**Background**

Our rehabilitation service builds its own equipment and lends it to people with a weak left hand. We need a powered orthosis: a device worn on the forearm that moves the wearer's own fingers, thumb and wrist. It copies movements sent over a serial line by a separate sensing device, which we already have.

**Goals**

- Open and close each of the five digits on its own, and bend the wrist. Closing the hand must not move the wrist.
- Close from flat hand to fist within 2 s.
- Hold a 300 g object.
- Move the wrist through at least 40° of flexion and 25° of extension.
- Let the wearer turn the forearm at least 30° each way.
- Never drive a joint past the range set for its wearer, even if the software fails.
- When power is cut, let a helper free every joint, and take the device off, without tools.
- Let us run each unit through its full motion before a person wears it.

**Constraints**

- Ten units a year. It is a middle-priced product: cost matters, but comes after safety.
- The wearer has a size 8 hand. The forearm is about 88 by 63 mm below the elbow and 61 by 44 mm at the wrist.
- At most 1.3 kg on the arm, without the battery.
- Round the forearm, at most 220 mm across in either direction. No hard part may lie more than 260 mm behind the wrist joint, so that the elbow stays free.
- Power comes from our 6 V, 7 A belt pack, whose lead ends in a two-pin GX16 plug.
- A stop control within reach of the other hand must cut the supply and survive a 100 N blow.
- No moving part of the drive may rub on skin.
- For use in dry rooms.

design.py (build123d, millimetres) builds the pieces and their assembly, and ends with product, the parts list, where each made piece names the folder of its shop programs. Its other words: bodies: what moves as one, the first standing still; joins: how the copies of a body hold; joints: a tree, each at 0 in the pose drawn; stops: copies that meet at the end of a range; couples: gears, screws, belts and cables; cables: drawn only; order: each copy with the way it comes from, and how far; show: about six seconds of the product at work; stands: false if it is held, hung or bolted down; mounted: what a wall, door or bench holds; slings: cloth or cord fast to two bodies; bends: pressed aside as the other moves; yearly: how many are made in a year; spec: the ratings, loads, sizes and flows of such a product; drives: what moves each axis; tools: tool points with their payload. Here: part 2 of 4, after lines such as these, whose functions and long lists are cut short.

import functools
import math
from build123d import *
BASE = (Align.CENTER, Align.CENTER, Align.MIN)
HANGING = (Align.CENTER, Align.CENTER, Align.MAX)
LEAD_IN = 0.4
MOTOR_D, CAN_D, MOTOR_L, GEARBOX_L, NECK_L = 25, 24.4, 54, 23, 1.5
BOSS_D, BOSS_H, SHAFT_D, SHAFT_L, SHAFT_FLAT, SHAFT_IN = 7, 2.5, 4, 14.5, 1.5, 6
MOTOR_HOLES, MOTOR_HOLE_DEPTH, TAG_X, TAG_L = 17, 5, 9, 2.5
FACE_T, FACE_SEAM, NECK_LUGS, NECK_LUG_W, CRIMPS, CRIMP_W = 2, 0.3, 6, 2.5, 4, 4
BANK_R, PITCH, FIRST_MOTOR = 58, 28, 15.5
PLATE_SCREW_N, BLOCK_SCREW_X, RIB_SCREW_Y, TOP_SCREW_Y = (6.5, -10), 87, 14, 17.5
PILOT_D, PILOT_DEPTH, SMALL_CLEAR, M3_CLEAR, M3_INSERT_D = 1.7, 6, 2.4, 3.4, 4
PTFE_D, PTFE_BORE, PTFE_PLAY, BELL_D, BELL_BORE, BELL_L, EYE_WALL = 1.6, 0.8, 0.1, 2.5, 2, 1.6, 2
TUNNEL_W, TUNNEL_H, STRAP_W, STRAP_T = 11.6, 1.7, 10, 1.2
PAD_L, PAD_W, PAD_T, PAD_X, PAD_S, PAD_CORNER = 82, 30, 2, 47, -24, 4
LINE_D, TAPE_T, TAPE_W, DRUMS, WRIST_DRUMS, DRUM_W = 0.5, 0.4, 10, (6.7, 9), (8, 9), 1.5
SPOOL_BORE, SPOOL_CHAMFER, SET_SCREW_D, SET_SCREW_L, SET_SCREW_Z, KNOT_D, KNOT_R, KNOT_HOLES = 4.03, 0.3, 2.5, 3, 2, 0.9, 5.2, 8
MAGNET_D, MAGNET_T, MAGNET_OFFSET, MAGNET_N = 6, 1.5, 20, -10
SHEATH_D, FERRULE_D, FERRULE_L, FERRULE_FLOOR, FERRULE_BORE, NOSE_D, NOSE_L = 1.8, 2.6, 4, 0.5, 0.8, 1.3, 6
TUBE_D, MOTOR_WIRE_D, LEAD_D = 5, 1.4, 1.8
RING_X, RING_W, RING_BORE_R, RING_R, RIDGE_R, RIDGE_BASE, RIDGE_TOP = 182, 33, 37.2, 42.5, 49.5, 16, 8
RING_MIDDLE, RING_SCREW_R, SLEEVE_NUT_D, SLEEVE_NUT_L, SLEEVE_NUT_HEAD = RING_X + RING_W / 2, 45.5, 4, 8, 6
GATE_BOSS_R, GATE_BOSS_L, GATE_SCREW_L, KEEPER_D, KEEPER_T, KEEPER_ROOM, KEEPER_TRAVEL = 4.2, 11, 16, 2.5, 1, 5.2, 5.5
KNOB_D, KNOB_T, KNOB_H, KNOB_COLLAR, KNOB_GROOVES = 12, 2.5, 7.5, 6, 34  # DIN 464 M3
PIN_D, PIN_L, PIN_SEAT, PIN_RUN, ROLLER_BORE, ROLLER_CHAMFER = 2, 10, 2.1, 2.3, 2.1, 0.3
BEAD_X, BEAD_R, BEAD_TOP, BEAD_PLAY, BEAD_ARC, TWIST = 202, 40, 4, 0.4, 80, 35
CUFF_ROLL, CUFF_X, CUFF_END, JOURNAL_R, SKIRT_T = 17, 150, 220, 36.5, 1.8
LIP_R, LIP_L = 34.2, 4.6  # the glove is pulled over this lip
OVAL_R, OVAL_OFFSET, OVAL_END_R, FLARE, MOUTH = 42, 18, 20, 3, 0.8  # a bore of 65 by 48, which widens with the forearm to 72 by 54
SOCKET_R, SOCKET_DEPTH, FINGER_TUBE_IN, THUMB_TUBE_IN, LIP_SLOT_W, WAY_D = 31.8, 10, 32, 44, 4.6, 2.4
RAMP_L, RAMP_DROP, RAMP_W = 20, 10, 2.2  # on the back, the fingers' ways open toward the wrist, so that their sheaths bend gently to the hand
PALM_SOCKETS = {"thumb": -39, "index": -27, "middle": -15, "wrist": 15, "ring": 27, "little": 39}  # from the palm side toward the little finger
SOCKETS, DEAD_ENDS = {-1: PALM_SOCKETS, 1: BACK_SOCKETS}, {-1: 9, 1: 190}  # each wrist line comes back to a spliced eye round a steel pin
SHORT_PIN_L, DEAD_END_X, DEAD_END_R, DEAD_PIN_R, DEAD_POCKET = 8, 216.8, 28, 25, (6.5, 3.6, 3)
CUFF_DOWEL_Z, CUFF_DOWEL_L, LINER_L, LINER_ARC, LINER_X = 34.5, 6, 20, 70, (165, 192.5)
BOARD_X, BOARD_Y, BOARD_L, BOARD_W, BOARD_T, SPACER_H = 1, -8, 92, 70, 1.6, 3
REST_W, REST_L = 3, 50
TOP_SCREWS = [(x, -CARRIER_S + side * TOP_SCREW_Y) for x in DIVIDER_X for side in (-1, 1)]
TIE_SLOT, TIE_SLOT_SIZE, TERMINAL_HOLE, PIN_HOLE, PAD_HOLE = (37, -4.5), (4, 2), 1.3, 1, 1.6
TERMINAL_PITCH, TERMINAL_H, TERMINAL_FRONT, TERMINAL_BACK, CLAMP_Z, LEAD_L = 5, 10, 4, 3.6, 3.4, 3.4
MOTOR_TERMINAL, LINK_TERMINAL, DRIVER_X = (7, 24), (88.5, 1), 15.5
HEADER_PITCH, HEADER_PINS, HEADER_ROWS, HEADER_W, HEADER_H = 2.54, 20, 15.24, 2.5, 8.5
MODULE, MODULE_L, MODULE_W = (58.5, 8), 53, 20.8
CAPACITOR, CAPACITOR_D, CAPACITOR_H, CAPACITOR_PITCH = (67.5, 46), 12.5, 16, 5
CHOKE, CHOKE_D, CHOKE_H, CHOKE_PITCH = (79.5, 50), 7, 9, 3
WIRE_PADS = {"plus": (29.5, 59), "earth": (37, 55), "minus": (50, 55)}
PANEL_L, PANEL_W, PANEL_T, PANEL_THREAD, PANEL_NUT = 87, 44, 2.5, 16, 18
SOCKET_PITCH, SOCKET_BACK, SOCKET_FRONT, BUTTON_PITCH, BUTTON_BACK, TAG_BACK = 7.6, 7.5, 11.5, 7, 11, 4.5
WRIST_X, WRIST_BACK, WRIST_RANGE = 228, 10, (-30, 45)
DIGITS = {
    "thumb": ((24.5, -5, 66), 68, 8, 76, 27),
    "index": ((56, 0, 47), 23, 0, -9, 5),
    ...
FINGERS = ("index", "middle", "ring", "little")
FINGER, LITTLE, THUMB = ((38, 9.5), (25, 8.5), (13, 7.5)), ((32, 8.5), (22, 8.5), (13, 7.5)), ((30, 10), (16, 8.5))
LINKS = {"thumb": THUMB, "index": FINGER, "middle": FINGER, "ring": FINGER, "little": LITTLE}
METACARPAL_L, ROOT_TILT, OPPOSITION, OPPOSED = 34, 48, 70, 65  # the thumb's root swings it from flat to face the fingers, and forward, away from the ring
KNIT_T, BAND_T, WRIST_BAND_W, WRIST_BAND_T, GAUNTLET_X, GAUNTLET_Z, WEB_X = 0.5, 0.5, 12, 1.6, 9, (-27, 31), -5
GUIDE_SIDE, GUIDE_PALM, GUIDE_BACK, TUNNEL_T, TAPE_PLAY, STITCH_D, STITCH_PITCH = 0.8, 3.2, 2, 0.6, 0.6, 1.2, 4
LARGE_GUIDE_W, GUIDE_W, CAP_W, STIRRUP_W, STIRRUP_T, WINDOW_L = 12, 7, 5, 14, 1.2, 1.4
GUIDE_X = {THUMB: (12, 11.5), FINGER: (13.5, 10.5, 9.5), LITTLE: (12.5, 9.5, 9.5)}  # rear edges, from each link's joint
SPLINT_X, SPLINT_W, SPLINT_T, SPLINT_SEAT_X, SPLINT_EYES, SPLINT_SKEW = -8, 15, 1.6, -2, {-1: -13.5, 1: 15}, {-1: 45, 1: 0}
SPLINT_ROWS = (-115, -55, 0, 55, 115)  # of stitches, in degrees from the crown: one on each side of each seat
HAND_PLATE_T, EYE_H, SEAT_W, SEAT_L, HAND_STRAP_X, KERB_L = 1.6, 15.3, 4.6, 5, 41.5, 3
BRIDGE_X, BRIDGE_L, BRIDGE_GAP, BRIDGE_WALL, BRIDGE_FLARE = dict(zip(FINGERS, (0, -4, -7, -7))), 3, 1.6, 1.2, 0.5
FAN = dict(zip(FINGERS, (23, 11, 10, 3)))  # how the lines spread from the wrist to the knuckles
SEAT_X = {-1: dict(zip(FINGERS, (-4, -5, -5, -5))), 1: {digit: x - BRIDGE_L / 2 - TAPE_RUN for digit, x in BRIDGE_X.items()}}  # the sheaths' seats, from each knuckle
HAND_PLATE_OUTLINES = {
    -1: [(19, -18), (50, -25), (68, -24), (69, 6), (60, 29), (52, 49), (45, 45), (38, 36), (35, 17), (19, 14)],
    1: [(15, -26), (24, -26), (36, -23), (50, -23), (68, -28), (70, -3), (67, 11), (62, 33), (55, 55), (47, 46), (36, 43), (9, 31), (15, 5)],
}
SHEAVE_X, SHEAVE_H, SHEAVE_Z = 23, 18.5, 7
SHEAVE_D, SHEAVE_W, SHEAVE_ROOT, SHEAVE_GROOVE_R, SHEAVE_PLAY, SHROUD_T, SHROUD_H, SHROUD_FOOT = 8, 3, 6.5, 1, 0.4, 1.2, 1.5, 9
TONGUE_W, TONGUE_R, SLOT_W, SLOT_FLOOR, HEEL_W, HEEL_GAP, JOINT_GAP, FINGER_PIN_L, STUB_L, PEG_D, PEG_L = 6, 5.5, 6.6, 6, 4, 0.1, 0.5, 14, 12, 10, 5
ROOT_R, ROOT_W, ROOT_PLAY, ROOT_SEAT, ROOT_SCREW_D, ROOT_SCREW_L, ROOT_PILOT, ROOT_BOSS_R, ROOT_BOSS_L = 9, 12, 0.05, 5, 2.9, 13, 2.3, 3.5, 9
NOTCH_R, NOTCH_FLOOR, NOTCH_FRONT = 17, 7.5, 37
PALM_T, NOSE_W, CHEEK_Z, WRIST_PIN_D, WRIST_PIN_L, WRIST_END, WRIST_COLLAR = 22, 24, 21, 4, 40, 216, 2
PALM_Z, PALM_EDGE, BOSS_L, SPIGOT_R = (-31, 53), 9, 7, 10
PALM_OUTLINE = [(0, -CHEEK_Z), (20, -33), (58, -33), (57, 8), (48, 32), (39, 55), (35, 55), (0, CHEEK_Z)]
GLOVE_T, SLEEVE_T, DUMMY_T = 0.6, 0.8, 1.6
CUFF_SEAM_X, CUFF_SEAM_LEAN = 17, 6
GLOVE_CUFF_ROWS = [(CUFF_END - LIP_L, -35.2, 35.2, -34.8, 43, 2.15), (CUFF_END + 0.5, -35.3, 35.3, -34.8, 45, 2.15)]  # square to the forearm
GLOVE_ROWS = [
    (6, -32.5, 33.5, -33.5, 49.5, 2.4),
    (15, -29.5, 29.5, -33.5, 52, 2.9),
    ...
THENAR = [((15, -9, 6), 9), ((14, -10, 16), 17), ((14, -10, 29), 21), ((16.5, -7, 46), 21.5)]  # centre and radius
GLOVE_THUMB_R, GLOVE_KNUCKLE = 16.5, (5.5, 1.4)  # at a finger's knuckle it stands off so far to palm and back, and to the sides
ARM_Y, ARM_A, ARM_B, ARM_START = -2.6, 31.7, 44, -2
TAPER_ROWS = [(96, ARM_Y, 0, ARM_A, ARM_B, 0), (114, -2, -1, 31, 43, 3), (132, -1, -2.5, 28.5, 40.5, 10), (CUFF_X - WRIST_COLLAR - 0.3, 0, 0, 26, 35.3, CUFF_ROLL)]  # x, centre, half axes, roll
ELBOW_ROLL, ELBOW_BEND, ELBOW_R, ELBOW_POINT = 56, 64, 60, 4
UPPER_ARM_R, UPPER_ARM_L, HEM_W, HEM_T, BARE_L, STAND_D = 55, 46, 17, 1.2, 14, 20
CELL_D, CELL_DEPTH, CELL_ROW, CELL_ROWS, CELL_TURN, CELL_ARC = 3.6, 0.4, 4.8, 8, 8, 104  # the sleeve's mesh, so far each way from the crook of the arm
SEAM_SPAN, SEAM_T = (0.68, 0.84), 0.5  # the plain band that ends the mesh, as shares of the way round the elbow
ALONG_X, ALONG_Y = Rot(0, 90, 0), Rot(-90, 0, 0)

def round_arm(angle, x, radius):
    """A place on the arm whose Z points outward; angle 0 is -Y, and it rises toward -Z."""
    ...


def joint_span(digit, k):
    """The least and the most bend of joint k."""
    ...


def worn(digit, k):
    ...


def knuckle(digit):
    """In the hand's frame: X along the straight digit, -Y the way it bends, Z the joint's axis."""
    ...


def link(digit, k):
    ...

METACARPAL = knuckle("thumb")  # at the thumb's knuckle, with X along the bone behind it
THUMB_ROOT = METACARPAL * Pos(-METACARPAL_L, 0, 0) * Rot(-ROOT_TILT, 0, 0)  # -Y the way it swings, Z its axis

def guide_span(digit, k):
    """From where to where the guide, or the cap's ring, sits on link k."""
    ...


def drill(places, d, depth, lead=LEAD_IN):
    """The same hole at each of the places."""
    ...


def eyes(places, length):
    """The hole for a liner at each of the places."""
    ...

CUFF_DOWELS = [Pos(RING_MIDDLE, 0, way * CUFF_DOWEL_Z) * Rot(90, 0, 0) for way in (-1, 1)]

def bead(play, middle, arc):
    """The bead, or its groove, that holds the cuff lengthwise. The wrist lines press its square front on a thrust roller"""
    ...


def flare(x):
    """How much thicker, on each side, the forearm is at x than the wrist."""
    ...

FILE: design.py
def oval(out, x=RING_X):
    """The section of the cuff's bore: four arcs."""
    with BuildSketch(mode=Mode.PRIVATE) as section:
        with Locations((OVAL_OFFSET - flare(x), 0)):
            Circle(OVAL_R + out)
        with Locations(Location((flare(x) - OVAL_OFFSET, 0, 0), (0, 0, 180))):
            Circle(OVAL_R + out, mode=Mode.INTERSECT)
        fillet([v for v in section.vertices() if abs(v.Y) > 1], OVAL_END_R + out)
    return section.sketch


def oval_taper(out, start, end=RING_X):
    """It narrows as far as the ring, and runs on straight from there."""
    with BuildPart(mode=Mode.PRIVATE) as taper:
        loft([Plane.YZ.offset(x) * oval(out, x) for x in (start, RING_X)], ruled=True)
        if end > RING_X:
            extrude(Plane.YZ.offset(RING_X) * oval(out), amount=end - RING_X, dir=(1, 0, 0))
    return taper.part


def socket_place(side, name, depth=0):
    """So deep in the cuff's rear face; Z points to the elbow."""
    return round_arm(SOCKETS[side][name], RING_X + depth, SOCKET_R) * Rot(0, -90, 0)


def dead_end(side, x, radius):
    return round_arm(DEAD_ENDS[side], x, radius)


def sheath_ramp():
    """From the front of a sheath's way in the back half, down toward the wrist."""
    with BuildPart(mode=Mode.PRIVATE) as ramp:
        with BuildSketch():
            Polygon((-RAMP_L, 0), (0, -RAMP_DROP), (0, 0), align=None)
        extrude(amount=RAMP_W / 2, both=True)
    return ramp.part


def cuff_half(side):
    """The halves are plugged together on two dowels, and the ring keeps them shut. Opened, they stay on their sheaths.
    In its front, each has the lined eye of a wrist line, and a pocket with the pin round which that line's spliced eye lies."""
    with BuildPart() as half:
        with BuildSketch():
            Polygon((RING_X, 0), (CUFF_END, 0), (CUFF_END, LIP_R), (CUFF_END - LIP_L, LIP_R), (RING_X + RING_W, JOURNAL_R), (RING_X + 0.5, JOURNAL_R), (RING_X, JOURNAL_R - 0.5), align=None)
        revolve(axis=Axis.X)
        add([oval_taper(SKIRT_T, CUFF_X), bead(0, 90 + 90 * side - CUFF_ROLL, BEAD_ARC)])
        add(oval_taper(0, CUFF_X, CUFF_END), mode=Mode.SUBTRACT)
        chamfer(half.faces().sort_by(Axis.X)[-1].inner_wires()[0].edges(), MOUTH)
        split(bisect_by=Plane.XZ, keep=Keep.TOP if side < 0 else Keep.BOTTOM)
        fronts = [socket_place(side, digit, CUFF_END - RING_X) * Rot(180, 0, 0) for digit in DIGITS]
        add(drill(fronts, WAY_D, CUFF_END - RING_X), mode=Mode.SUBTRACT)
        add(eyes([socket_place(side, "wrist", CUFF_END - RING_X) * Rot(180, 0, 0)], EYE_WALL), mode=Mode.SUBTRACT)
        add(drill([socket_place(side, "wrist")], FERRULE_D + 0.2, CUFF_END - RING_X - EYE_WALL, 0.3), mode=Mode.SUBTRACT)
        with Locations(dead_end(side, CUFF_END, DEAD_END_R)):
            Box(*DEAD_POCKET, align=(Align.MAX, Align.CENTER, Align.CENTER), mode=Mode.SUBTRACT)
        mouth = half.faces().sort_by(Axis.X)[-1].inner_wires().sort_by_distance(dead_end(side, CUFF_END, DEAD_END_R).position)[0]
        fillet(mouth.edges(), MOUTH)
        add(drill([dead_end(side, DEAD_END_X, LIP_R)], PIN_SEAT, LIP_R - DEAD_PIN_R, 0.3), mode=Mode.SUBTRACT)
        if side < 0:
            add(drill([socket_place(side, digit) for digit in DIGITS] + fronts, TUBE_D + 0.6, (CUFF_END - RING_X) / 2, 0.3), mode=Mode.SUBTRACT)
            with Locations(*[round_arm(PALM_SOCKETS[digit], CUFF_END, SOCKET_R) for digit in DIGITS]):
                Box(LIP_L, LIP_SLOT_W, TUBE_D, align=(Align.MAX, Align.CENTER, Align.MIN), mode=Mode.SUBTRACT)
            add(drill([socket_place(side, "wrist")], TUBE_D + 0.4, SOCKET_DEPTH, 0.3), mode=Mode.SUBTRACT)
        else:
            add([Pos(socket_place(side, digit, CUFF_END - RING_X).position) * sheath_ramp() for digit in FINGERS], mode=Mode.SUBTRACT)
        add(drill([place * Rot(90 - 90 * side, 0, 0) for place in CUFF_DOWELS], PIN_SEAT if side > 0 else PIN_RUN, CUFF_DOWEL_L / 2 + 0.3 * (side < 0), 0.3), mode=Mode.SUBTRACT)
    return half.part


def make_cuff_palm_half():
    return cuff_half(-1)


def make_cuff_back_half():
    return cuff_half(1)


def make_cuff_liner():
    with BuildPart() as liner:
        with BuildSketch(Plane.XY):
            with Locations((0, OVAL_R - PAD_T / 2)):
                Rectangle(LINER_L, PAD_T)
        revolve(axis=Axis.X, revolution_arc=LINER_ARC)
    return liner.part


# Electrics


def row(centre, count, pitch, along_x=False):
    steps = [(k - (count - 1) / 2) * pitch for k in range(count)]
    return [(centre[0] + d, centre[1]) if along_x else (centre[0], centre[1] + d) for d in steps]


HEADERS, DRIVERS = row(MODULE, 2, HEADER_ROWS), row((DRIVER_X, MOTOR_TERMINAL[1]), 6, 2 * TERMINAL_PITCH)
BOARD_HOLES = {
    TERMINAL_HOLE: row(MOTOR_TERMINAL, 12, TERMINAL_PITCH) + row(LINK_TERMINAL, 2, TERMINAL_PITCH),
    PIN_HOLE: [pin for centre in HEADERS for pin in row(centre, HEADER_PINS, HEADER_PITCH, True)] + row(CAPACITOR, 2, CAPACITOR_PITCH) + row(CHOKE, 2, CHOKE_PITCH),
    PAD_HOLE: list(WIRE_PADS.values()),
    SMALL_CLEAR: TOP_SCREWS,
}


def make_board():
    with BuildPart() as board:
        with BuildSketch():
            with Locations((BOARD_X, BOARD_Y)):
                Rectangle(BOARD_L, BOARD_W, align=Align.MIN)
            for d, places in BOARD_HOLES.items():
                with Locations(*places):
                    Circle(d / 2, mode=Mode.SUBTRACT)
            with Locations(TIE_SLOT):
                SlotOverall(*TIE_SLOT_SIZE, mode=Mode.SUBTRACT)
        extrude(amount=BOARD_T)
    return board.part


def make_board_rest():
    """Takes the screwdriver's push on the terminals to the carrier's end wall"""
    with BuildPart() as rest:
        with BuildSketch():
            RectangleRounded(REST_W, REST_L, 0.5)
        extrude(amount=SPACER_H)
    return rest.part


def make_switch_panel():
    """Its ends lie on the carrier's end wall and on the front block, which takes a blow on the stop button"""
    with BuildPart() as panel:
        with BuildSketch():
            RectangleRounded(PANEL_L, PANEL_W, 3)
            with GridLocations(2 * PITCH, 0, 2, 1):
                Circle(PANEL_THREAD / 2 + 0.2, mode=Mode.SUBTRACT)
            with GridLocations(PITCH, 2 * TOP_SCREW_Y, 2, 2):
                Circle(SMALL_CLEAR / 2, mode=Mode.SUBTRACT)
        extrude(amount=PANEL_T)
        chamfer(panel.faces().sort_by(Axis.Z)[-1].outer_wire().edges(), 0.6)
    return panel.part


# Tendon guides, sewn to the inner glove


def guide_outline(radius, out=0):
    with BuildSketch(mode=Mode.PRIVATE) as outline:
        with Locations(((GUIDE_BACK - GUIDE_PALM) / 2, 0)):
            Ellipse(radius + KNIT_T + (GUIDE_BACK + GUIDE_PALM) / 2 + out, radius + KNIT_T + GUIDE_SIDE + out)
    return outline.sketch


def eye_y(radius, side):
    """Where the flexor (side -1) or the extensor's tape passes a guide."""
    return side * (radius + KNIT_T + (TUNNEL_T if side > 0 else GUIDE_PALM) / 2)


def guide_ring(radius, width):
    """A ring that is open at one side: it springs over a joint 3 mm thicker, and its band draws it down on a finger 2 mm thinner.
    The extensor is a tape here, and runs in a tunnel."""
    inside = radius + KNIT_T
    with BuildPart(mode=Mode.PRIVATE) as guide:
        with BuildSketch(mode=Mode.PRIVATE) as tunnel:
            Circle(inside + TUNNEL_T)
            Rectangle(2 * inside, TAPE_W + TAPE_PLAY, align=(Align.MIN, Align.CENTER), mode=Mode.INTERSECT)
        with BuildSketch(Plane.YZ):
            add(guide_outline(radius))
            Circle(inside, mode=Mode.SUBTRACT)
            add(tunnel.sketch, mode=Mode.SUBTRACT)
            Rectangle(radius, 2 * inside, align=(Align.CENTER, Align.MIN), mode=Mode.SUBTRACT)
        extrude(amount=width)
        with Locations(*row((width / 2, 0), 2, STITCH_PITCH)):
            Cylinder(STITCH_D / 2, 2 * inside, align=HANGING, mode=Mode.SUBTRACT)
    return guide.part


def finger_guide(radius, width):
    """The flexor has a closed eye, which takes a liner."""
    with BuildPart() as guide:
        add(guide_ring(radius, width))
        add(eyes([Pos(width, eye_y(radius, -1), 0) * ALONG_X], width), mode=Mode.SUBTRACT)
    return guide.part


def make_small_guide():
    return finger_guide(FINGER[1][1], GUIDE_W)


def make_large_guide():
    return finger_guide(FINGER[0][1], LARGE_GUIDE_W)


def make_thumb_guide():
    return finger_guide(THUMB[0][1], GUIDE_W)


def make_band(radius, width):
    with BuildPart() as band:
        with BuildSketch(Plane.YZ):
            add(guide_outline(radius, BAND_T))
            add(guide_outline(radius), mode=Mode.SUBTRACT)
        extrude(amount=width)
    return band.part


def thimble(radius, start, end):
    """A bar along X whose nose is a ball about end, with a small flat at its tip."""
    with BuildPart(mode=Mode.PRIVATE) as bar:
        with BuildSketch(Plane.XZ):
            with BuildLine():
                nose = CenterArc((end, 0), radius, 90, -84)
                Polyline(nose @ 1, ((nose @ 1).X, 0), (start, 0), (start, radius), nose @ 0)
            make_face()
        revolve(axis=Axis.X)
    return bar.part


def cap(digit):
    """An open ring with a stirrup over the fingertip. The flexor is knotted before its eye, and does not slide there.
    The tape passes through the tunnel, out of the window before it and back over the roof, and is stitched to itself."""
    (length, radius), mouth = LINKS[digit][-1], GUIDE_X[LINKS[digit]][-1]
    inside = radius + KNIT_T
    with BuildPart() as shell:
        with Locations((length - mouth, 0, 0)):
            Sphere(inside + STIRRUP_T, rotation=(0, 0, 180))
            Sphere(inside, rotation=(0, 0, 180), mode=Mode.SUBTRACT)
        with Locations((CAP_W, 0, 0)):
            Box(2 * inside, 4 * inside, STIRRUP_W, align=(Align.MIN, Align.CENTER, Align.CENTER), mode=Mode.INTERSECT)
            Box(WINDOW_L, 2 * inside, TAPE_W + TAPE_PLAY, align=(Align.MIN, Align.MIN, Align.CENTER), mode=Mode.SUBTRACT)
        add(guide_ring(radius, CAP_W))
        add(drill([Pos(0, eye_y(radius, -1), 0) * Rot(0, -90, 0)], KNOT_D, 2 * inside), mode=Mode.SUBTRACT)
    return shell.part


def make_fingertip_cap():
    return cap("index")


def make_thumb_cap():
    return cap("thumb")


def splint_seat(side):
    """The flexor's is skewed, so that its sheath comes in over the palm however the thumb is set."""
    return Pos(SPLINT_SEAT_X, SPLINT_EYES[side], 0) * Rot(0, SPLINT_SKEW[side], 0)


def sheath_seat(digit, side):
    """In the hand's frame: where the line leaves the seat of its sheath, along X."""
    if digit == "thumb":
        return METACARPAL * Pos(SPLINT_X, 0, 0) * splint_seat(side)
    return behind_knuckle(digit, SEAT_X[side][digit], side * EYE_H)


def behind_knuckle(digit, x, y):
    return Pos(DIGITS[digit][0]) * Rot(0, -FAN[digit], 0) * Pos(x, y, 0)


def seat_holes(places):
    """The end cap's cup, and the lined eye before it."""
    rears = [place * Pos(-SEAT_L, 0, 0) * Rot(0, -90, 0) for place in places]
    return drill(rears, FERRULE_D + 0.2, SEAT_L - EYE_WALL, 0.3) + eyes([place * ALONG_X for place in places], EYE_WALL)


def make_thumb_splint():
    """A long open ring round the thumb's metacarpal, closed by its band, in which the thumb's two sheaths end.
    A row of stitches on each side of each seat takes the sheath's push straight into the glove."""
    radius = THUMB[0][1]
    inside = radius + KNIT_T
    with BuildPart() as splint:
        with BuildSketch(Plane.YZ):
            Circle(inside + SPLINT_T)
            Circle(inside, mode=Mode.SUBTRACT)
            Rectangle(radius, 2 * inside, align=(Align.CENTER, Align.MAX), mode=Mode.SUBTRACT)
        extrude(amount=-SPLINT_W)
        for side, y in SPLINT_EYES.items():
            with BuildSketch(Plane(splint_seat(side) * Plane.YZ.location)):
                Circle(SEAT_W / 2)
                Rectangle(abs(y) - inside - SPLINT_T / 2, SEAT_W, align=(Align.MAX if side > 0 else Align.MIN, Align.CENTER))
            extrude(amount=-SEAT_L)
        add(seat_holes([splint_seat(side) for side in SPLINT_EYES]), mode=Mode.SUBTRACT)
        with Locations(*[Pos(xy) * Rot(turn, 0, 0) for xy in row((-SPLINT_W / 2, 0), 3, STITCH_PITCH, True) for turn in SPLINT_ROWS]):
            Cylinder(STITCH_D / 2, inside + SPLINT_T + 0.1, align=BASE, mode=Mode.SUBTRACT)
    return splint.part


def make_splint_band():
    with BuildPart() as band:
        with BuildSketch(Plane.YZ.offset(-SPLINT_W)):
            Circle(THUMB[0][1] + KNIT_T + SPLINT_T + BAND_T)
            Circle(THUMB[0][1] + KNIT_T + SPLINT_T, mode=Mode.SUBTRACT)
        extrude(amount=GUIDE_W)
    return band.part


def sheave_place(side):
    """In the hand's frame; its axis is parallel to the wrist's."""
    return Pos(SHEAVE_X, side * SHEAVE_H, side * SHEAVE_Z)


def make_sheave():
    with BuildPart() as sheave:
        Cylinder(SHEAVE_D / 2, SHEAVE_W)
        Torus(SHEAVE_ROOT / 2 + SHEAVE_GROOVE_R, SHEAVE_GROOVE_R, mode=Mode.SUBTRACT)
        add(drill([Pos(0, 0, SHEAVE_W / 2)], ROLLER_BORE, SHEAVE_W, ROLLER_CHAMFER), mode=Mode.SUBTRACT)
    return sheave.part


def sheave_block():
    """About the sheave's middle, with Y away from the hand: two cheeks, and a shroud that keeps a slack line in the groove."""
    room, foot = SHEAVE_D / 2 + SHEAVE_PLAY, PALM_T / 2 + KNIT_T - SHEAVE_H
    with BuildPart(mode=Mode.PRIVATE) as block:
        with BuildSketch() as cheek:
            Polygon((-SHEAVE_D / 2, foot), (SHROUD_FOOT, foot), (room + SHROUD_T, SHEAVE_D / 2), (-SHEAVE_D / 2, SHEAVE_D / 2), align=None)
            fillet(cheek.vertices().group_by(Axis.Y)[-1], 2.5)
        extrude(amount=SHORT_PIN_L / 2, both=True)
        with BuildSketch():
            Circle(room)
            Rectangle(SHEAVE_D, 2 * room, align=(Align.MAX, Align.CENTER))
            with Locations((0, SHROUD_H)):
                Rectangle(SHROUD_FOOT, SHEAVE_D, align=Align.MIN)
        extrude(amount=(SHEAVE_W + SHEAVE_PLAY) / 2, both=True, mode=Mode.SUBTRACT)
        add(drill([Pos(0, 0, SHORT_PIN_L / 2)], PIN_SEAT, SHORT_PIN_L, 0.3), mode=Mode.SUBTRACT)
    return block.part


def tape_bridge():
    """It stands on y = 0, and its mouths are flared."""
    wide = TAPE_W + TAPE_PLAY
    with BuildPart(mode=Mode.PRIVATE) as bridge:
        with BuildSketch(Plane.YZ) as arch:
            Rectangle(BRIDGE_GAP + BRIDGE_WALL, wide + 2 * BRIDGE_WALL, align=(Align.MIN, Align.CENTER))
            fillet(arch.vertices().group_by(Axis.X)[-1], BRIDGE_WALL)
            Rectangle(2 * BRIDGE_GAP, wide, mode=Mode.SUBTRACT)
        extrude(amount=BRIDGE_L / 2, both=True)
        ends = bridge.edges().group_by(Axis.X)
        chamfer([e for e in ends[0] + ends[-1] if e.center().Y < BRIDGE_GAP + 0.1 and abs(e.center().Z) < wide / 2 + 0.1], BRIDGE_FLARE)
    return bridge.part


def hand_plate(side):
    """Seats for the fingers' sheaths, the strap's bed, and the block of the sheave round which the wrist line turns back.
    On the back of the hand, two kerbs lift the tapes over the strap, and a bridge at each knuckle keeps the tape on it."""
    under = PALM_T / 2 + KNIT_T
    top, high = under + HAND_PLATE_T, EYE_H + SEAT_W / 2
    with BuildPart() as plate:
        with BuildSketch(Plane.XZ.offset(-side * under)) as outline:
            Polygon(*HAND_PLATE_OUTLINES[side], align=None)
            fillet(outline.vertices(), 1.5)
            stitches = offset(outline.sketch_local, -2, mode=Mode.PRIVATE).wire()
            with Locations(*[stitches @ (k / 24) for k in range(24)]):
                Circle(STITCH_D / 2, mode=Mode.SUBTRACT)
        extrude(amount=-side * (HAND_PLATE_T + STRAP_T * (side > 0)))
        if side > 0:
            with BuildSketch():
                with Locations((HAND_STRAP_X, top)):
                    Rectangle(2 * HAND_STRAP_X, 2 * STRAP_T, align=(Align.CENTER, Align.MIN))
                    Trapezoid(STRAP_W + 2 * (KERB_L + 1), STRAP_T, math.degrees(math.atan2(STRAP_T, KERB_L)), align=(Align.CENTER, Align.MIN), mode=Mode.SUBTRACT)
                    Rectangle(STRAP_W + TAPE_PLAY, STRAP_T, align=(Align.CENTER, Align.MIN))
            extrude(amount=2 * PALM_Z[1], both=True, mode=Mode.SUBTRACT)
            add([behind_knuckle(digit, x, top) * tape_bridge() for digit, x in BRIDGE_X.items()])
        add(sheave_place(side) * Rot(90 - 90 * side, 0, 0) * sheave_block())
        with Locations(*[behind_knuckle(digit, SEAT_X[side][digit] - SEAT_L / 2, side * (under + high) / 2) for digit in FINGERS]):
            Box(SEAT_L, high - under, SEAT_W)
        add(seat_holes([sheath_seat(digit, side) for digit in FINGERS]), mode=Mode.SUBTRACT)
    return plate.part


def make_palm_guide():
    return hand_plate(-1)


def make_anchor_plate():
    return hand_plate(1)


def make_hand_strap():
    """It passes through the thumb's web, which keeps the wrist lines from drawing the plates back."""
    wide, high = PALM_T + 2 * (KNIT_T + HAND_PLATE_T), PALM_Z[1] - PALM_Z[0] + 2 * KNIT_T
    with BuildPart() as strap:
        with BuildSketch(Plane.YZ):
            with Locations((0, sum(PALM_Z) / 2)):
                RectangleRounded(wide + 2 * STRAP_T, high + 2 * STRAP_T, PALM_EDGE - 1 + STRAP_T)
                RectangleRounded(wide, high, PALM_EDGE - 1, mode=Mode.SUBTRACT)
        extrude(amount=STRAP_W / 2, both=True)
    return strap.part




def knuckle_fork(radius, start, end):
    """A bar that ends in a slotted ball, with a blind hole for the pin."""
    with BuildPart(mode=Mode.PRIVATE) as fork:
        add(thimble(radius, start, end))
        add(Pos(end, 0, 0) * fork_slot(radius), mode=Mode.SUBTRACT)
    return fork.part


def fork_slot(radius):
    with BuildPart(mode=Mode.PRIVATE) as slot:
        with Locations((-SLOT_FLOOR, 0, 0)):
            Box(4 * radius, 4 * radius, SLOT_W, align=(Align.MIN, Align.CENTER, Align.CENTER))
        add(drill([Pos(0, 0, radius + 0.1)], PIN_SEAT, radius + 0.1 + FINGER_PIN_L / 2, 0.6))
    return slot.part


def tongue(shoulder, span, hole):
    """Its two heels meet the floor of the slot just past each end of its span."""
    heel = Vector(HEEL_GAP - SLOT_FLOOR, HEEL_W)
    with BuildPart(mode=Mode.PRIVATE) as blade:
        with BuildSketch():
            Circle(TONGUE_R)
            Rectangle(shoulder + 0.5, 2 * TONGUE_R, align=(Align.MIN, Align.CENTER))
            Polygon((0, 0), (0, TONGUE_R), heel, (heel.X, 0), align=None, rotation=span[0])
            Polygon((0, 0), (heel.X, 0), (heel.X, -heel.Y), (0, -TONGUE_R), align=None, rotation=span[1])
            Circle(hole / 2, mode=Mode.SUBTRACT)
        extrude(amount=TONGUE_W / 2, both=True)
        chamfer([e for e in blade.edges().filter_by(GeomType.CIRCLE) if e.radius < hole], 0.3)
    return blade.part


def phalanx(digit, k):
    links = LINKS[digit]
    (length, radius), shoulder = links[k], links[max(k - 1, 0)][1] + JOINT_GAP
    with BuildPart() as bone:
        add(tongue(shoulder, joint_span(digit, k), PIN_RUN))
        add((knuckle_fork if k < len(links) - 1 else thimble)(radius, shoulder, length))
    return bone.part


def make_dummy_metacarpal():
    """The thumb's first bone. A screw draws the palm's cheeks on its tongue, so that it stays where it is put."""
    radius, shoulder = THUMB[0][1], ROOT_R + 2 * JOINT_GAP
    with BuildPart() as bone:
        add(knuckle_fork(radius, shoulder - METACARPAL_L, 0))
        add(Pos(-METACARPAL_L, 0, 0) * Rot(-ROOT_TILT, 0, 0) * tongue(shoulder, (0, OPPOSITION), ROOT_SCREW_D + 0.3))
    return bone.part


def make_dummy_first_phalanx():
    return phalanx("index", 0)


def make_dummy_second_phalanx():
    return phalanx("index", 1)


def make_dummy_end_phalanx():
    return phalanx("index", 2)


def make_dummy_little_first_phalanx():
    return phalanx("little", 0)


def make_dummy_little_second_phalanx():
    return phalanx("little", 1)


def make_dummy_thumb_first_phalanx():
    return phalanx("thumb", 0)


def make_dummy_thumb_end_phalanx():
    return phalanx("thumb", 1)


def peg(play):
    """Round, with a flat that clocks it."""
    with BuildPart(mode=Mode.PRIVATE) as stub:
        with BuildSketch(Plane.YZ.offset(-STUB_L)):
            Circle(PEG_D / 2 + play)
            with Locations((0, PEG_D / 2 - 1 + play)):
                Rectangle(PEG_D, PEG_D, align=(Align.CENTER, Align.MIN), mode=Mode.SUBTRACT)
        extrude(amount=-PEG_L - 4 * play)
    return stub.part


def knuckle_stub(radius):
    with BuildPart() as bone:
        add(peg(0))
        chamfer(bone.faces().sort_by(Axis.X)[0].edges(), 0.6)
        add(knuckle_fork(radius, -STUB_L, 0))
    return bone.part


def make_dummy_knuckle():
    return knuckle_stub(FINGER[0][1])


def make_dummy_little_knuckle():
    return knuckle_stub(LITTLE[0][1])


def thumb_notch(out):
    """The room in which the thumb's metacarpal swings, behind the hand strap."""
    with BuildPart(mode=Mode.PRIVATE) as notch:
        with Locations(*[THUMB_ROOT * Rot(0, 0, -swing) * Pos(NOTCH_FLOOR + out, 0, 0) * ALONG_X * Rot(0, 0, 180) for swing in (0, OPPOSITION / 2, OPPOSITION)]):
            Cylinder(NOTCH_R - out, METACARPAL_L, align=BASE)
        split(bisect_by=Plane.YZ.offset(NOTCH_FRONT - out), keep=Keep.BOTTOM)
    return notch.part


@functools.cache
def palm_form(out, front):
    """The palm's outside, with the knuckles' stubs as far as front."""
    with BuildPart(mode=Mode.PRIVATE) as palm:
        with BuildSketch(Plane.YZ):
            with Locations((0, sum(PALM_Z) / 2)):
                RectangleRounded(PALM_T + 2 * out, PALM_Z[1] - PALM_Z[0] + 2 * out, PALM_EDGE + out)
        extrude(amount=2 * max(x for x, _ in PALM_OUTLINE))
        with BuildSketch(Plane.XZ):
            Polygon(*PALM_OUTLINE, align=None)
            if out:
                offset(amount=out, kind=Kind.INTERSECTION)
        extrude(amount=PALM_T, both=True, mode=Mode.INTERSECT)
        for digit in FINGERS:
            with Locations(knuckle(digit) * Pos(front, 0, 0) * ALONG_X):
                Cylinder(LINKS[digit][0][1] + out, STUB_L + BOSS_L + front + out, align=HANGING)
        add(thumb_notch(out), mode=Mode.SUBTRACT)
        with Locations(THUMB_ROOT):
            Cylinder(ROOT_R + out, ROOT_W + 2 * out)
            Cylinder(ROOT_BOSS_R + out, ROOT_BOSS_L + out, align=HANGING)
    return palm.part


ROOT_SCREW = THUMB_ROOT * Pos(0, 0, ROOT_SEAT)


def make_dummy_palm():
    with BuildPart() as palm:
        add(palm_form(0, -STUB_L))
        Cylinder(PALM_T / 2 - 1, 2 * CHEEK_Z - 2)
        add([knuckle(digit) * peg(0.15) for digit in FINGERS], mode=Mode.SUBTRACT)
        with Locations(THUMB_ROOT * Pos(-SLOT_FLOOR, ROOT_R, 0)):
            Box(2 * ROOT_R, 3 * ROOT_R, TONGUE_W + ROOT_PLAY, align=(Align.MIN, Align.MAX, Align.CENTER), mode=Mode.SUBTRACT)
        with Locations(ROOT_SCREW):
            Cylinder(ROOT_SCREW_D + 0.2, ROOT_SCREW_L, align=BASE, mode=Mode.SUBTRACT)
            Cylinder(ROOT_SCREW_D / 2 + 0.15, ROOT_SEAT, align=HANGING, mode=Mode.SUBTRACT)
            Cylinder(ROOT_PILOT / 2, ROOT_SCREW_L + 1, align=HANGING, mode=Mode.SUBTRACT)
        Box(PALM_T + 2, 2 * PALM_T, NOSE_W + 0.6, mode=Mode.SUBTRACT)
        add(drill([Pos(0, 0, -WRIST_PIN_L / 2) * Rot(180, 0, 0)], WRIST_PIN_D + 0.1, WRIST_PIN_L), mode=Mode.SUBTRACT)
        with Locations((0, 0, -WRIST_PIN_L / 2)):
            Cylinder(WRIST_PIN_D / 2 + 1, PALM_T, align=HANGING, mode=Mode.SUBTRACT)
    return palm.part


def make_dummy_wrist():
    """It carries the forearm's taper on through the cuff, a liner's thickness inside the bore."""
    start = CUFF_X - WRIST_COLLAR
    with BuildPart() as wrist:
        add(oval_taper(-PAD_T, start, WRIST_END))
        add(oval_taper(-PAD_T - DUMMY_T, start + 4, WRIST_END - 4), mode=Mode.SUBTRACT)
        add(drill([Pos(start, 0, 0) * Rot(0, -90, 0)], 2 * SPIGOT_R + 0.5, 5, 0.8), mode=Mode.SUBTRACT)
        with BuildSketch():
            Polygon((WRIST_END, -14), (WRIST_X, -PALM_T / 2), (WRIST_X, PALM_T / 2), (WRIST_END, 14), align=None)
            with Locations((WRIST_X, 0)):
                Circle(PALM_T / 2)
                Circle(WRIST_PIN_D / 2 + 0.15, mode=Mode.SUBTRACT)
        extrude(amount=NOSE_W / 2, both=True)
        chamfer([e for e in wrist.edges().filter_by(GeomType.CIRCLE) if e.radius < WRIST_PIN_D], LEAD_IN)
    return wrist.part


def ellipse(place, a, b):
    return Wire([place * Plane.YZ.location * Edge.make_ellipse(a, b)])


@functools.cache
def forearm(inset, short=0):
    """Straight under the frame, then tapering to the cuff; its end stops short by so much."""
    last = TAPER_ROWS[-1][0] - short
    taper = [ellipse(Pos(min(x, last), y, z) * Rot(roll, 0, 0), a - inset, b - inset) for x, y, z, a, b, roll in TAPER_ROWS]
    return Solid.make_loft([ellipse(Pos(ARM_START, ARM_Y, 0), ARM_A - inset, ARM_B - inset), taper[0]]) + Solid.make_loft(taper)


def elbow_place(f, along=0):
    """The share f of the way round the elbow, and then along the upper arm."""
    radius = ELBOW_R + ELBOW_POINT * math.sin(math.pi * f)
    return Pos(ARM_START, ARM_Y, 0) * Rot(ELBOW_ROLL, 0, 0) * Pos(0, 0, ELBOW_R) * Rot(0, ELBOW_BEND * f, 0) * Pos(-along, 0, -radius) * Rot(-ELBOW_ROLL, 0, 0)


def upper_arm(inset, start, end):
    return Solid.make_loft([ellipse(elbow_place(1, along), UPPER_ARM_R - 0.5 - inset, UPPER_ARM_R - inset) for along in (start, end)])


def elbow_section(f, inset):
    grown = math.sin(math.pi * f / 2)
    return ellipse(elbow_place(f), ARM_A + (UPPER_ARM_R - 0.5 - ARM_A) * grown - inset, ARM_B + (UPPER_ARM_R - ARM_B) * grown - inset)


@functools.cache
def elbow(inset, length):
    return Solid.make_loft([elbow_section(k / 6, inset) for k in range(7)]) + upper_arm(inset, 0, length)


def make_dummy_arm():
    """Hollow, from the hole for the test stand to the spigot on which the wrist turns."""
    length, inside, front = UPPER_ARM_L + BARE_L, SLEEVE_T + DUMMY_T, TAPER_ROWS[-1][0]
    with BuildPart() as arm:
        add([forearm(SLEEVE_T), elbow(SLEEVE_T, length)])
        add([forearm(inside, 3), elbow(inside, length - 3)], mode=Mode.SUBTRACT)
        with Locations(Pos(front, 0, 0) * ALONG_X):
            Cylinder(SPIGOT_R, 8, align=BASE)
        chamfer(arm.edges().sort_by(Axis.X)[-1], 0.8)
        with Locations(Pos(front, 0, 0) * ALONG_X, elbow_place(1, length) * ALONG_X):
            Cylinder(SPIGOT_R - 2, STAND_D, mode=Mode.SUBTRACT)
    return arm.part


# Bought cloth. Each glove is one piece of knit, drawn in lengths so that each folds with its own joint.


def make_forearm_sleeve():
    with BuildPart() as sleeve:
        add(forearm(0))
        add(forearm(SLEEVE_T), mode=Mode.SUBTRACT)
    return sleeve.part


def mesh_cells():
    """Staggered rows from the hem to the seam band; each place lies on the sleeve, with Z outward."""
    skin, places = elbow(0, UPPER_ARM_L - HEM_W).shell(), []
    for k in range(CELL_ROWS):
        along = UPPER_ARM_L - HEM_W - (k + 0.5) * CELL_ROW
        for turn in range(k % 2 * CELL_TURN // 2 - CELL_ARC, CELL_ARC + 1, CELL_TURN):
            arc = math.radians(ELBOW_BEND) * (ELBOW_R - UPPER_ARM_R * math.cos(math.radians(turn)))
            if (along - CELL_D / 2) / arc > SEAM_SPAN[1] - 1:
                near = elbow_place(min(1 + along / arc, 1), max(along, 0)) * Rot(ELBOW_ROLL + turn, 0, 0) * Pos(0, 0, UPPER_ARM_R + 1)
                spot = skin.closest_points(near.position)[0]
                places += [Plane(spot, z_dir=near.position - spot).location]
    return places

def make_elbow_sleeve():
    shares = (SEAM_SPAN[0], sum(SEAM_SPAN) / 2, SEAM_SPAN[1])
    with BuildPart() as sleeve:
        add(elbow(0, UPPER_ARM_L - HEM_W))
        add(Solid.make_loft([elbow_section(f, -SEAM_T) for f in shares]))
        add(elbow(SLEEVE_T, UPPER_ARM_L - HEM_W), mode=Mode.SUBTRACT)
        with Locations(*mesh_cells()):
            Cylinder(CELL_D / 2, 2 * CELL_DEPTH, mode=Mode.SUBTRACT)
    return sleeve.part


def make_sleeve_hem():
    with BuildPart() as hem:
        add(upper_arm(-HEM_T, UPPER_ARM_L - HEM_W, UPPER_ARM_L))
        add(upper_arm(SLEEVE_T, UPPER_ARM_L - HEM_W, UPPER_ARM_L), mode=Mode.SUBTRACT)
    return hem.part


def make_wrist_band():
    """Closed behind the heel of the hand, it keeps the sheaths from pushing the inner glove off."""
    with BuildPart() as band:
        with BuildSketch(Plane.YZ.offset(WRIST_END)):
            add(oval(WRIST_BAND_T - PAD_T))
            add(oval(-PAD_T), mode=Mode.SUBTRACT)
        extrude(amount=-WRIST_BAND_W)
    return band.part


def thumb_opening():
    """Where the inner glove's thumb begins."""
    with BuildPart(mode=Mode.PRIVATE) as opening:
        with Locations(THUMB_ROOT):
            Cylinder(ROOT_R + 1, 2 * (ROOT_BOSS_L + 1))
    return opening.part


def gauntlet(out):
    wrist, (low, high) = oval(out - PAD_T).bounding_box().size, GAUNTLET_Z
    with BuildPart(mode=Mode.PRIVATE) as cone:
        for x in (WRIST_END, CUFF_END):
            with BuildSketch(Plane(Rot(0, 0, -WRIST_BACK) * Plane.YZ.offset(x - WRIST_X).location)):
                Ellipse(wrist.X / 2, wrist.Y / 2)
        with BuildSketch(Plane.YZ.offset(GAUNTLET_X)):
            with Locations((0, (low + high) / 2)):
                RectangleRounded(PALM_T + 2 * out, high - low + 2 * out, 1 + out)
        loft(ruled=True)
    return cone.part


def make_inner_glove_cuff():
    with BuildPart() as panel:
        add(gauntlet(KNIT_T))
        add([gauntlet(0), thumb_notch(0), thumb_opening()], mode=Mode.SUBTRACT)
    return panel.part


def make_inner_glove_palm():
    with BuildPart() as panel:
        add(palm_form(KNIT_T, WEB_X))
        add([palm_form(0, WEB_X + 1), thumb_opening()], mode=Mode.SUBTRACT)
        split(bisect_by=Plane.YZ.offset(GAUNTLET_X))
    return panel.part


def make_inner_glove_ball():
    with BuildPart() as panel:
        with BuildSketch(Plane.YZ.offset(SPLINT_X)):
            Circle(THUMB[0][1] + KNIT_T)
            Circle(THUMB[0][1], mode=Mode.SUBTRACT)
        extrude(amount=NOTCH_FLOOR + KNIT_T - METACARPAL_L - SPLINT_X)
    return panel.part


def inner_stall(digit, k, out):
    """Close on the digit across joint k, from the front of one guide to the front of the next."""
    links, here = LINKS[digit], link(digit, k)
    (length, radius), behind, bent = links[k], links[max(k - 1, 0)][1], worn(digit, k)
    start = guide_span(digit, k - 1)[1] - links[k - 1][0] if k else SPLINT_X if digit == "thumb" else WEB_X
    last = k == len(links) - 1
    rows = [(here * Rot(0, 0, bent) * Pos(start, 0, 0), behind, behind), (here * Rot(0, 0, bent / 2), behind / math.cos(math.radians(bent / 2)) + 0.2, behind + 0.1)]
    rows += [(here * Pos(x, 0, 0), radius, radius) for x in (guide_span(digit, k)[0], guide_span(digit, k)[1])[:2 - last]]
    tube = Solid.make_loft([ellipse(place, deep + out, wide + out) for place, deep, wide in rows], ruled=True)
    return tube + here * Rot(-90, 0, 0) * thimble(radius + out, guide_span(digit, k)[0], length) if last else tube


def make_inner_glove_stall(digit, k):
    with BuildPart() as panel:
        add(inner_stall(digit, k, KNIT_T))
        add(inner_stall(digit, k, 0), mode=Mode.SUBTRACT)
    return panel.part


def palm_section(place, inset, x, y0, y1, z0, z1, n):
    """A superellipse in two halves: n is 2 for an ellipse, and more for a fuller section."""
    turns = [math.pi * k / 12 for k in range(25)]
    reach = [(abs(math.cos(t)) ** n + abs(math.sin(t)) ** n) ** (-1 / n) for t in turns]
    points = [Vector(x, (y0 + y1) / 2 + ((y1 - y0) / 2 - inset) * r * math.cos(t), (z0 + z1) / 2 + ((z1 - z0) / 2 - inset) * r * math.sin(t)) for t, r in zip(turns, reach)]
    up = Vector(0, 0, (points[1] - points[0]).length)
    return place * Wire([Edge.make_spline(half, ends, parameters=list(range(13)), scale=False) for half, ends in ((points[:13], [up, -up]), (points[12:], [-up, up]))])


@functools.cache
def glove_body(inset):
    """Inset, it is the room inside, which runs past the open cuff and stops short of the web."""
    cuff = [palm_section(Rot(0, 0, -WRIST_BACK) * Pos(-WRIST_X - inset * (row is GLOVE_CUFF_ROWS[0]), 0, 0), inset, *row) for row in GLOVE_CUFF_ROWS]
    return Solid.make_loft(cuff + [palm_section(Pos(-inset * (row is GLOVE_ROWS[-1]), 0, 0), inset, *row) for row in GLOVE_ROWS])


def stall_rows(digit, k):
    """Places, half depths and half widths of the outer glove's sections across joint k, from one guide to the next."""
    links, here, (start, end) = LINKS[digit], link(digit, k), guide_span(digit, k)
    cloth, shift = KNIT_T + BAND_T + GLOVE_T, (GUIDE_BACK - GUIDE_PALM) / 2
    girth = [(radius + cloth + (GUIDE_BACK + GUIDE_PALM) / 2, radius + cloth + GUIDE_SIDE) for _, radius in links]
    joint = here * Rot(0, 0, worn(digit, k) / 2) * Pos(0, shift, 0)
    if k:
        rear = guide_span(digit, k - 1)[1]
        rows = [(link(digit, k - 1) * Pos(rear, shift, 0), *girth[k - 1]), (joint, *[(a + b) / 2 for a, b in zip(girth[k - 1], girth[k])])]
    elif digit == "thumb":
        centres = [Vector(centre) for centre, _ in THENAR] + [joint.position]
        planes = [Plane(centre, x_dir=after - before, z_dir=(after - before).cross(Vector(0, 1, 0))) for before, centre, after in zip(centres[:1] + centres, centres, centres[1:])]
        rows = [(Location(plane) * Rot(DIGITS[digit][3], 0, 0), radius, radius) for plane, (_, radius) in zip(planes, THENAR)] + [(joint, GLOVE_THUMB_R, GLOVE_THUMB_R)]
    else:
        rows = [(place, *[links[0][1] + off for off in GLOVE_KNUCKLE]) for place in (knuckle(digit) * Pos(-STUB_L, shift, 0), joint)]
    rows += [(here * Pos(x, shift, 0), *girth[k]) for x in (start, end)]
    if k == len(links) - 1:  # the tip closes over the cap's stirrup
        reach = sum(links[k]) + cloth + STIRRUP_T - end
        rows += [(here * Pos(end + reach * math.sin(t), shift, 0), *[half * math.cos(t) for half in girth[k]]) for t in map(math.radians, (25, 48, 68, 82))]
    return rows


@functools.cache
def stall(digit, k, inset):
    rows = stall_rows(digit, k)
    closing = (0.5, 0.8, 0.95, 1) if k == len(LINKS[digit]) - 1 else ()
    shares = (0,) * (len(rows) - len(closing)) + closing
    sections = [ellipse(place * Pos(-inset * f, 0, 0), *[half - inset * math.sqrt(1 - f * f) for half in halves]) for (place, *halves), f in zip(rows, shares)]
    tube = Solid.make_loft(sections[:len(rows) - len(closing)])
    return tube + Solid.make_loft(sections[-len(closing) - 1:]) if closing else tube


@functools.cache
def glove_hand():
    with BuildPart(mode=Mode.PRIVATE) as hand:
        add(glove_body(0))
        for room in (glove_body(GLOVE_T), *[stall(digit, 0, GLOVE_T) for digit in DIGITS]):
            add(room, mode=Mode.SUBTRACT)
    return hand.part


def glove_half(keep):
    with BuildPart() as panel:
        add(glove_hand())
        split(bisect_by=Plane(Pos(CUFF_SEAM_X, 0, 0) * Rot(0, 90 - CUFF_SEAM_LEAN, 0)), keep=keep)
    return panel.part


def make_glove_cuff():
    return glove_half(Keep.BOTTOM)


def make_glove_palm():
    return glove_half(Keep.TOP)


def make_glove_stall(digit, k):
    with BuildPart() as panel:
        add(stall(digit, k, 0))
        add(stall(digit, k, GLOVE_T), mode=Mode.SUBTRACT)
        if k == 0:
            add(glove_body(0), mode=Mode.SUBTRACT)
    return panel.part


# Bought parts


def make_gearmotor():
    """The gearbox has a seam at its face plate and stands on lugs; the can is crimped on its end cap."""
    with BuildPart() as motor:
        with BuildSketch(Plane.XZ):
            Polygon((SHAFT_D / 2 + 0.02, BOSS_H), (BOSS_D / 2, BOSS_H), (BOSS_D / 2, 0), (MOTOR_D / 2 - 0.5, 0), (MOTOR_D / 2, -0.5), (MOTOR_D / 2, -GEARBOX_L), (MOTOR_D / 2 - 2, -GEARBOX_L), (MOTOR_D / 2 - 2, -GEARBOX_L - NECK_L), (CAN_D / 2 - 0.8, -GEARBOX_L - NECK_L),
                    (CAN_D / 2, -GEARBOX_L - NECK_L - 0.8), (CAN_D / 2, 2 - MOTOR_L), (CAN_D / 2 - 0.4, 2 - MOTOR_L), (CAN_D / 2 - 0.4, -MOTOR_L), (3.2, -MOTOR_L), (3.2, -MOTOR_L - 1.5), (0, -MOTOR_L - 1.5), (0, -SHAFT_IN), (SHAFT_D / 2 + 0.02, -SHAFT_IN), align=None)
            with Locations((MOTOR_D / 2, -FACE_T)):
                Rectangle(2 * FACE_SEAM, FACE_SEAM, mode=Mode.SUBTRACT)
        revolve(axis=Axis.Z)
        with Locations((0, 0, -GEARBOX_L)), PolarLocations(CAN_D / 2 - 0.2, NECK_LUGS, 30):
            Box(2, NECK_LUG_W, NECK_L + 1, align=(Align.MAX, Align.CENTER, Align.MAX))
        with Locations((0, 0, 2 - MOTOR_L)), PolarLocations(CAN_D / 2, CRIMPS, 45):
            Box(1.2, CRIMP_W, 2.4, mode=Mode.SUBTRACT)
        with GridLocations(MOTOR_HOLES, 0, 2, 1):
            Cylinder(1.5, MOTOR_HOLE_DEPTH, align=HANGING, mode=Mode.SUBTRACT)
        with Locations(*[(side * TAG_X, 0, -MOTOR_L) for side in (-1, 1)]):
            Box(0.4, 2.2, TAG_L, align=HANGING)
    return motor.part


def make_gearmotor_shaft():
    with BuildPart() as shaft:
        with Locations((0, 0, -SHAFT_IN)):
            Cylinder(SHAFT_D / 2, SHAFT_L + SHAFT_IN, align=BASE)
        chamfer(shaft.edges().sort_by(Axis.Z)[-1], 0.3)
        with Locations((SHAFT_FLAT + 1, 0, BOSS_H + 0.5)):
            Box(2, SHAFT_D, SHAFT_L, align=BASE, mode=Mode.SUBTRACT)
    return shaft.part


def screw(d, length, head, key, socket_at):
    """head: its outline as (radius, z), from the shank out and up."""
    with BuildPart() as part:
        with BuildSketch(Plane.XZ):
            Polygon((0, -length), (0.38 * d, -length), (d / 2, 0.12 * d - length), *head, (0, head[-1][1]), align=None)
        revolve(axis=Axis.Z)
        with BuildSketch(Plane.XY.offset(socket_at)):
            if key:
                RegularPolygon(key / 2, 6, major_radius=False)
            else:
                Rectangle(d, 0.5)
                Rectangle(0.5, d)
        extrude(amount=-0.38 * d, mode=Mode.SUBTRACT)
    return part.part


def make_button_screw(length):
    return screw(3, length, [(1.5, 0), (2.85, 0), (2.85, 0.25), (2.6, 0.66), (2, 1.25), (1.3, 1.65)], 2, 1.65)


def make_countersunk_screw():
    return screw(3, 6, [(1.5, -1.86), (3.35, 0)], 2, 0)


def make_root_screw():
    return screw(ROOT_SCREW_D, ROOT_SCREW_L, [(1.45, 0), (2.75, 0), (2.75, 1.3), (1.8, 2.4)], 0, 2.4)


def make_tapping_screw(length):
    return screw(2.2, length, [(1.1, 0), (2.1, 0), (2.1, 1), (1.4, 1.8)], 0, 1.8)


def make_set_screw():
    return screw(2.5, 3, [(1.25, 0)], 1.3, 0)


def make_comb_screw():
    return screw(2.2, 12, [(1.1, 0), (2.75, 0), (2.75, 0.5), (2.3, 0.8)], 1.3, 0.8)


def make_sleeve_nut():
    head = SLEEVE_NUT_HEAD / 2
    blank = screw(SLEEVE_NUT_D, SLEEVE_NUT_L + 1, [(SLEEVE_NUT_D / 2, 0), (head, 0), (head, 0.3), (head - 0.9, 1.15), (1.4, 1.65)], 2, 1.65)
    with BuildPart() as nut:
        add(blank)
        split(bisect_by=Plane.XY.offset(0.2 - SLEEVE_NUT_L))
        with Locations((0, 0, -1)):
            Cylinder(1.5, SLEEVE_NUT_L, align=HANGING, mode=Mode.SUBTRACT)
    return nut.part


def make_gate_screw():
    with BuildPart() as knob:
        with BuildSketch(Plane.XY.offset(KNOB_H - KNOB_T)):
            Circle(KNOB_D / 2)
            with PolarLocations(KNOB_D / 2, KNOB_GROOVES):
                Rectangle(0.45, 0.45, rotation=45, mode=Mode.SUBTRACT)
        extrude(amount=KNOB_T)
        Cylinder(KNOB_COLLAR / 2, KNOB_H, align=BASE)
        Cylinder(1.5, GATE_SCREW_L, align=HANGING)
        chamfer(knob.edges().sort_by(Axis.Z)[0], 0.35)
    return knob.part


def make_screw_keeper():
    with BuildPart() as ring:
        Torus((KEEPER_D + KEEPER_T) / 2, KEEPER_T / 2)
    return ring.part


def make_magnet():
    with BuildPart() as magnet:
        Cylinder(MAGNET_D / 2, MAGNET_T, align=BASE)
        chamfer(magnet.edges().filter_by(GeomType.CIRCLE), 0.2)
    return magnet.part


def make_locknut():
    with BuildPart() as nut:
        with BuildSketch():
            RegularPolygon(2.75, 6, major_radius=False)
        extrude(amount=2.4)
        Cylinder(2.6, 4, align=BASE)
        chamfer(nut.edges().group_by(Axis.Z)[-1], 0.4)
        Hole(1.5)
    return nut.part


def make_sleeve(inside, outside, length):
    with BuildPart() as sleeve:
        Cylinder(outside / 2, length, align=HANGING)
        Hole(inside / 2)
    return sleeve.part


def make_ferrule(nose):
    """Crimped on a sheath's end. At the motor's end it has a nose, which guides the take-up spring."""
    with BuildPart() as ferrule:
        Cylinder(FERRULE_D / 2, FERRULE_L, align=BASE)
        if nose:
            Cylinder(NOSE_D / 2, nose, align=HANGING)
        with Locations((0, 0, FERRULE_L)):
            CounterBoreHole(FERRULE_BORE / 2, SHEATH_D / 2 - 0.05, FERRULE_L - FERRULE_FLOOR)
    return ferrule.part


def make_pin(d, length):
    with BuildPart() as pin:
        Cylinder(d / 2, length, align=BASE)
        chamfer(pin.edges().filter_by(GeomType.CIRCLE), d / 10)
    return pin.part


def make_terminal(poles):
    """Screw terminals at 5 mm pitch; the wires enter from -X."""
    with BuildPart() as block:
        with BuildSketch(Plane.XZ):
            Polygon((-TERMINAL_FRONT, 0), (TERMINAL_BACK, 0), (TERMINAL_BACK, 6.4), (TERMINAL_BACK - 0.8, TERMINAL_H), (1.4 - TERMINAL_FRONT, TERMINAL_H), (-TERMINAL_FRONT, 6.4), align=None)
        extrude(amount=poles * TERMINAL_PITCH / 2, both=True)
        with GridLocations(0, TERMINAL_PITCH, 1, poles):
            Box(3.6, 3.56, 6, align=BASE, mode=Mode.SUBTRACT)
            Cylinder(1.7, TERMINAL_H, align=BASE, mode=Mode.SUBTRACT)
            with Locations((-TERMINAL_FRONT, 0, CLAMP_Z)):
                Box(2 * TERMINAL_FRONT, 3, 3, mode=Mode.SUBTRACT)
    return block.part


def make_terminal_clamp():
    with BuildPart() as clamp:
        Box(3.6, 3.6, 6, align=BASE)
        Cylinder(0.5, LEAD_L, align=HANGING)
        Cylinder(1.6, TERMINAL_H - 1.6, align=BASE)
        with Locations((-1, 0, CLAMP_Z)):
            Box(4, 2.4, 2.4, mode=Mode.SUBTRACT)
        with Locations((0, 0, TERMINAL_H - 1.6)):
            Box(4, 0.6, 1.6, mode=Mode.SUBTRACT)
    return clamp.part


def make_pin_socket():
    with BuildPart() as strip:
        Box(HEADER_PINS * HEADER_PITCH, HEADER_W, HEADER_H, align=BASE)
        with GridLocations(HEADER_PITCH, 0, HEADER_PINS, 1):
            Box(0.6, 0.3, LEAD_L, align=HANGING)
            with Locations((0, 0, HEADER_H)):
                Box(0.64, 0.6, 6.5, align=HANGING, mode=Mode.SUBTRACT)
    return strip.part


def make_module_header():
    with BuildPart() as strip:
        Box(HEADER_PINS * HEADER_PITCH, HEADER_W, HEADER_W, align=BASE)
        with GridLocations(HEADER_PITCH, 0, HEADER_PINS, 1):
            Box(0.64, 0.64, 6, align=HANGING)
    return strip.part


def make_module():
    """STM32F411 module, with the chip set diagonally."""
    with BuildPart() as module:
        with BuildSketch():
            RectangleRounded(MODULE_L, MODULE_W, 1)
        extrude(amount=BOARD_T)
        with Locations((-3, 0, BOARD_T)):
            Box(7, 7, 0.9, rotation=(0, 0, 45), align=BASE)
    return module.part


def make_module_metal():
    """Its USB-C socket, three keys, crystal, chip parts and solder joints."""
    with BuildPart() as metal:
        with BuildSketch(Plane.YZ.offset(MODULE_L / 2 - 7.3)):
            with Locations((0, 1.6)):
                SlotOverall(8.9, 3.2)
                SlotOverall(8.3, 2.6, mode=Mode.SUBTRACT)
        extrude(amount=7.3)
        with Locations((9, -2.8), (9, 2.8), (-19, 0)):
            Box(3.2, 4, 1.6, align=BASE)
            Cylinder(1, 2.4, align=BASE)
        with Locations((-12, 2.5)):
            Box(3.2, 2.5, 0.8, align=BASE)
        with Locations((-13, -3), (-10, -4), (3, -4.5), (3, 4.5), (14, -4), (14, 0), (14, 4), (17, -2), (17, 2), (-23, -4), (-23, 4)):
            Box(0.8, 1.6, 0.6, align=BASE)
        with GridLocations(HEADER_PITCH, HEADER_ROWS, HEADER_PINS, 2):
            Cone(0.85, 0.35, 1.2, align=BASE)
    return metal.part


def make_motor_driver():
    """HSOP-8"""
    with BuildPart() as driver:
        Box(3.9, 4.9, 1.5, align=BASE)
        with GridLocations(0, 1.27, 1, 4):
            Box(6, 0.4, 0.25, align=BASE)
    return driver.part


def can(d, height, pitch, waist):
    with BuildPart() as part:
        Cylinder(d / 2, height, align=BASE)
        fillet(part.edges().filter_by(GeomType.CIRCLE), 0.8)
        with Locations((0, 0, waist)):
            Torus(d / 2 + 0.3, 0.8, mode=Mode.SUBTRACT)
        with GridLocations(0, pitch, 1, 2):
            Cylinder(0.3, LEAD_L, align=HANGING)
    return part.part


def make_capacitor():
    """Its sleeve ends in a rim round the bare top, which is scored as a vent."""
    with BuildPart() as capacitor:
        add(can(CAPACITOR_D, CAPACITOR_H, CAPACITOR_PITCH, 2.5))
        with Locations((0, 0, CAPACITOR_H)):
            Cylinder(CAPACITOR_D / 2 - 1.4, 0.2, align=HANGING, mode=Mode.SUBTRACT)
            for turn in (0, 90):
                Box(CAPACITOR_D - 4, 0.4, 0.4, rotation=(0, 0, turn), align=HANGING, mode=Mode.SUBTRACT)
    return capacitor.part


def make_choke():
    return can(CHOKE_D, CHOKE_H, CHOKE_PITCH, CHOKE_H / 2)


def make_supply_socket():
    """GX16, two pins: the flange lies on the panel's back."""
    with BuildPart() as shell:
        Cylinder(PANEL_THREAD / 2, SOCKET_FRONT, align=BASE)
        Cylinder(PANEL_THREAD / 2, SOCKET_BACK, align=HANGING)
        Cylinder(9.5, 2.5, align=HANGING)
        chamfer(shell.edges().sort_by(Axis.Z)[-1], LEAD_IN)
        Hole(6.58)
        with Locations((0, 6.6, 1)):
            Box(2.2, 1.2, SOCKET_FRONT, align=BASE, mode=Mode.SUBTRACT)  # for the plug's key
    return shell.part


def make_supply_socket_insert():
    with BuildPart() as insert:
        with BuildSketch(Plane.XY.offset(1)):
            Circle(6.6)
            with GridLocations(SOCKET_PITCH, 0, 2, 1):
                Circle(0.98, mode=Mode.SUBTRACT)
        extrude(amount=-SOCKET_BACK - 1)
    return insert.part


def make_supply_socket_pin():
    with BuildPart() as pin:
        with BuildSketch(Plane.XY.offset(SOCKET_FRONT - 2)):
            Circle(1)
        extrude(amount=2 - SOCKET_FRONT - SOCKET_BACK - TAG_BACK)
    return pin.part


def make_panel_nut():
    with BuildPart() as nut:
        with BuildSketch():
            RegularPolygon(PANEL_NUT / 2, 6, major_radius=False, rotation=30)
            Circle(PANEL_THREAD / 2, mode=Mode.SUBTRACT)
        extrude(amount=2)
    return nut.part


def make_stop_button():
    """The bezel lies on the panel's front."""
    with BuildPart() as body:
        Cylinder(9, 2, align=BASE)
        chamfer(body.edges().sort_by(Axis.Z)[-1], 1)
        Cylinder(PANEL_THREAD / 2, PANEL_T + BUTTON_BACK, align=HANGING)
        with Locations((0, 0, -3)):
            Cylinder(6, 5, align=BASE, mode=Mode.SUBTRACT)
        with Locations(*[(side * BUTTON_PITCH / 2, 0, -PANEL_T - BUTTON_BACK) for side in (-1, 1)]):
            Box(0.5, 2.8, TAG_BACK, align=HANGING)
    return body.part


def make_stop_button_head():
    with BuildPart() as head:
        Cylinder(6, 5, align=BASE)
        with Locations((0, 0, 5)):
            Cylinder(10, 4, align=BASE)
        fillet(head.edges().group_by(Axis.Z)[-1], 3)
    return head.part
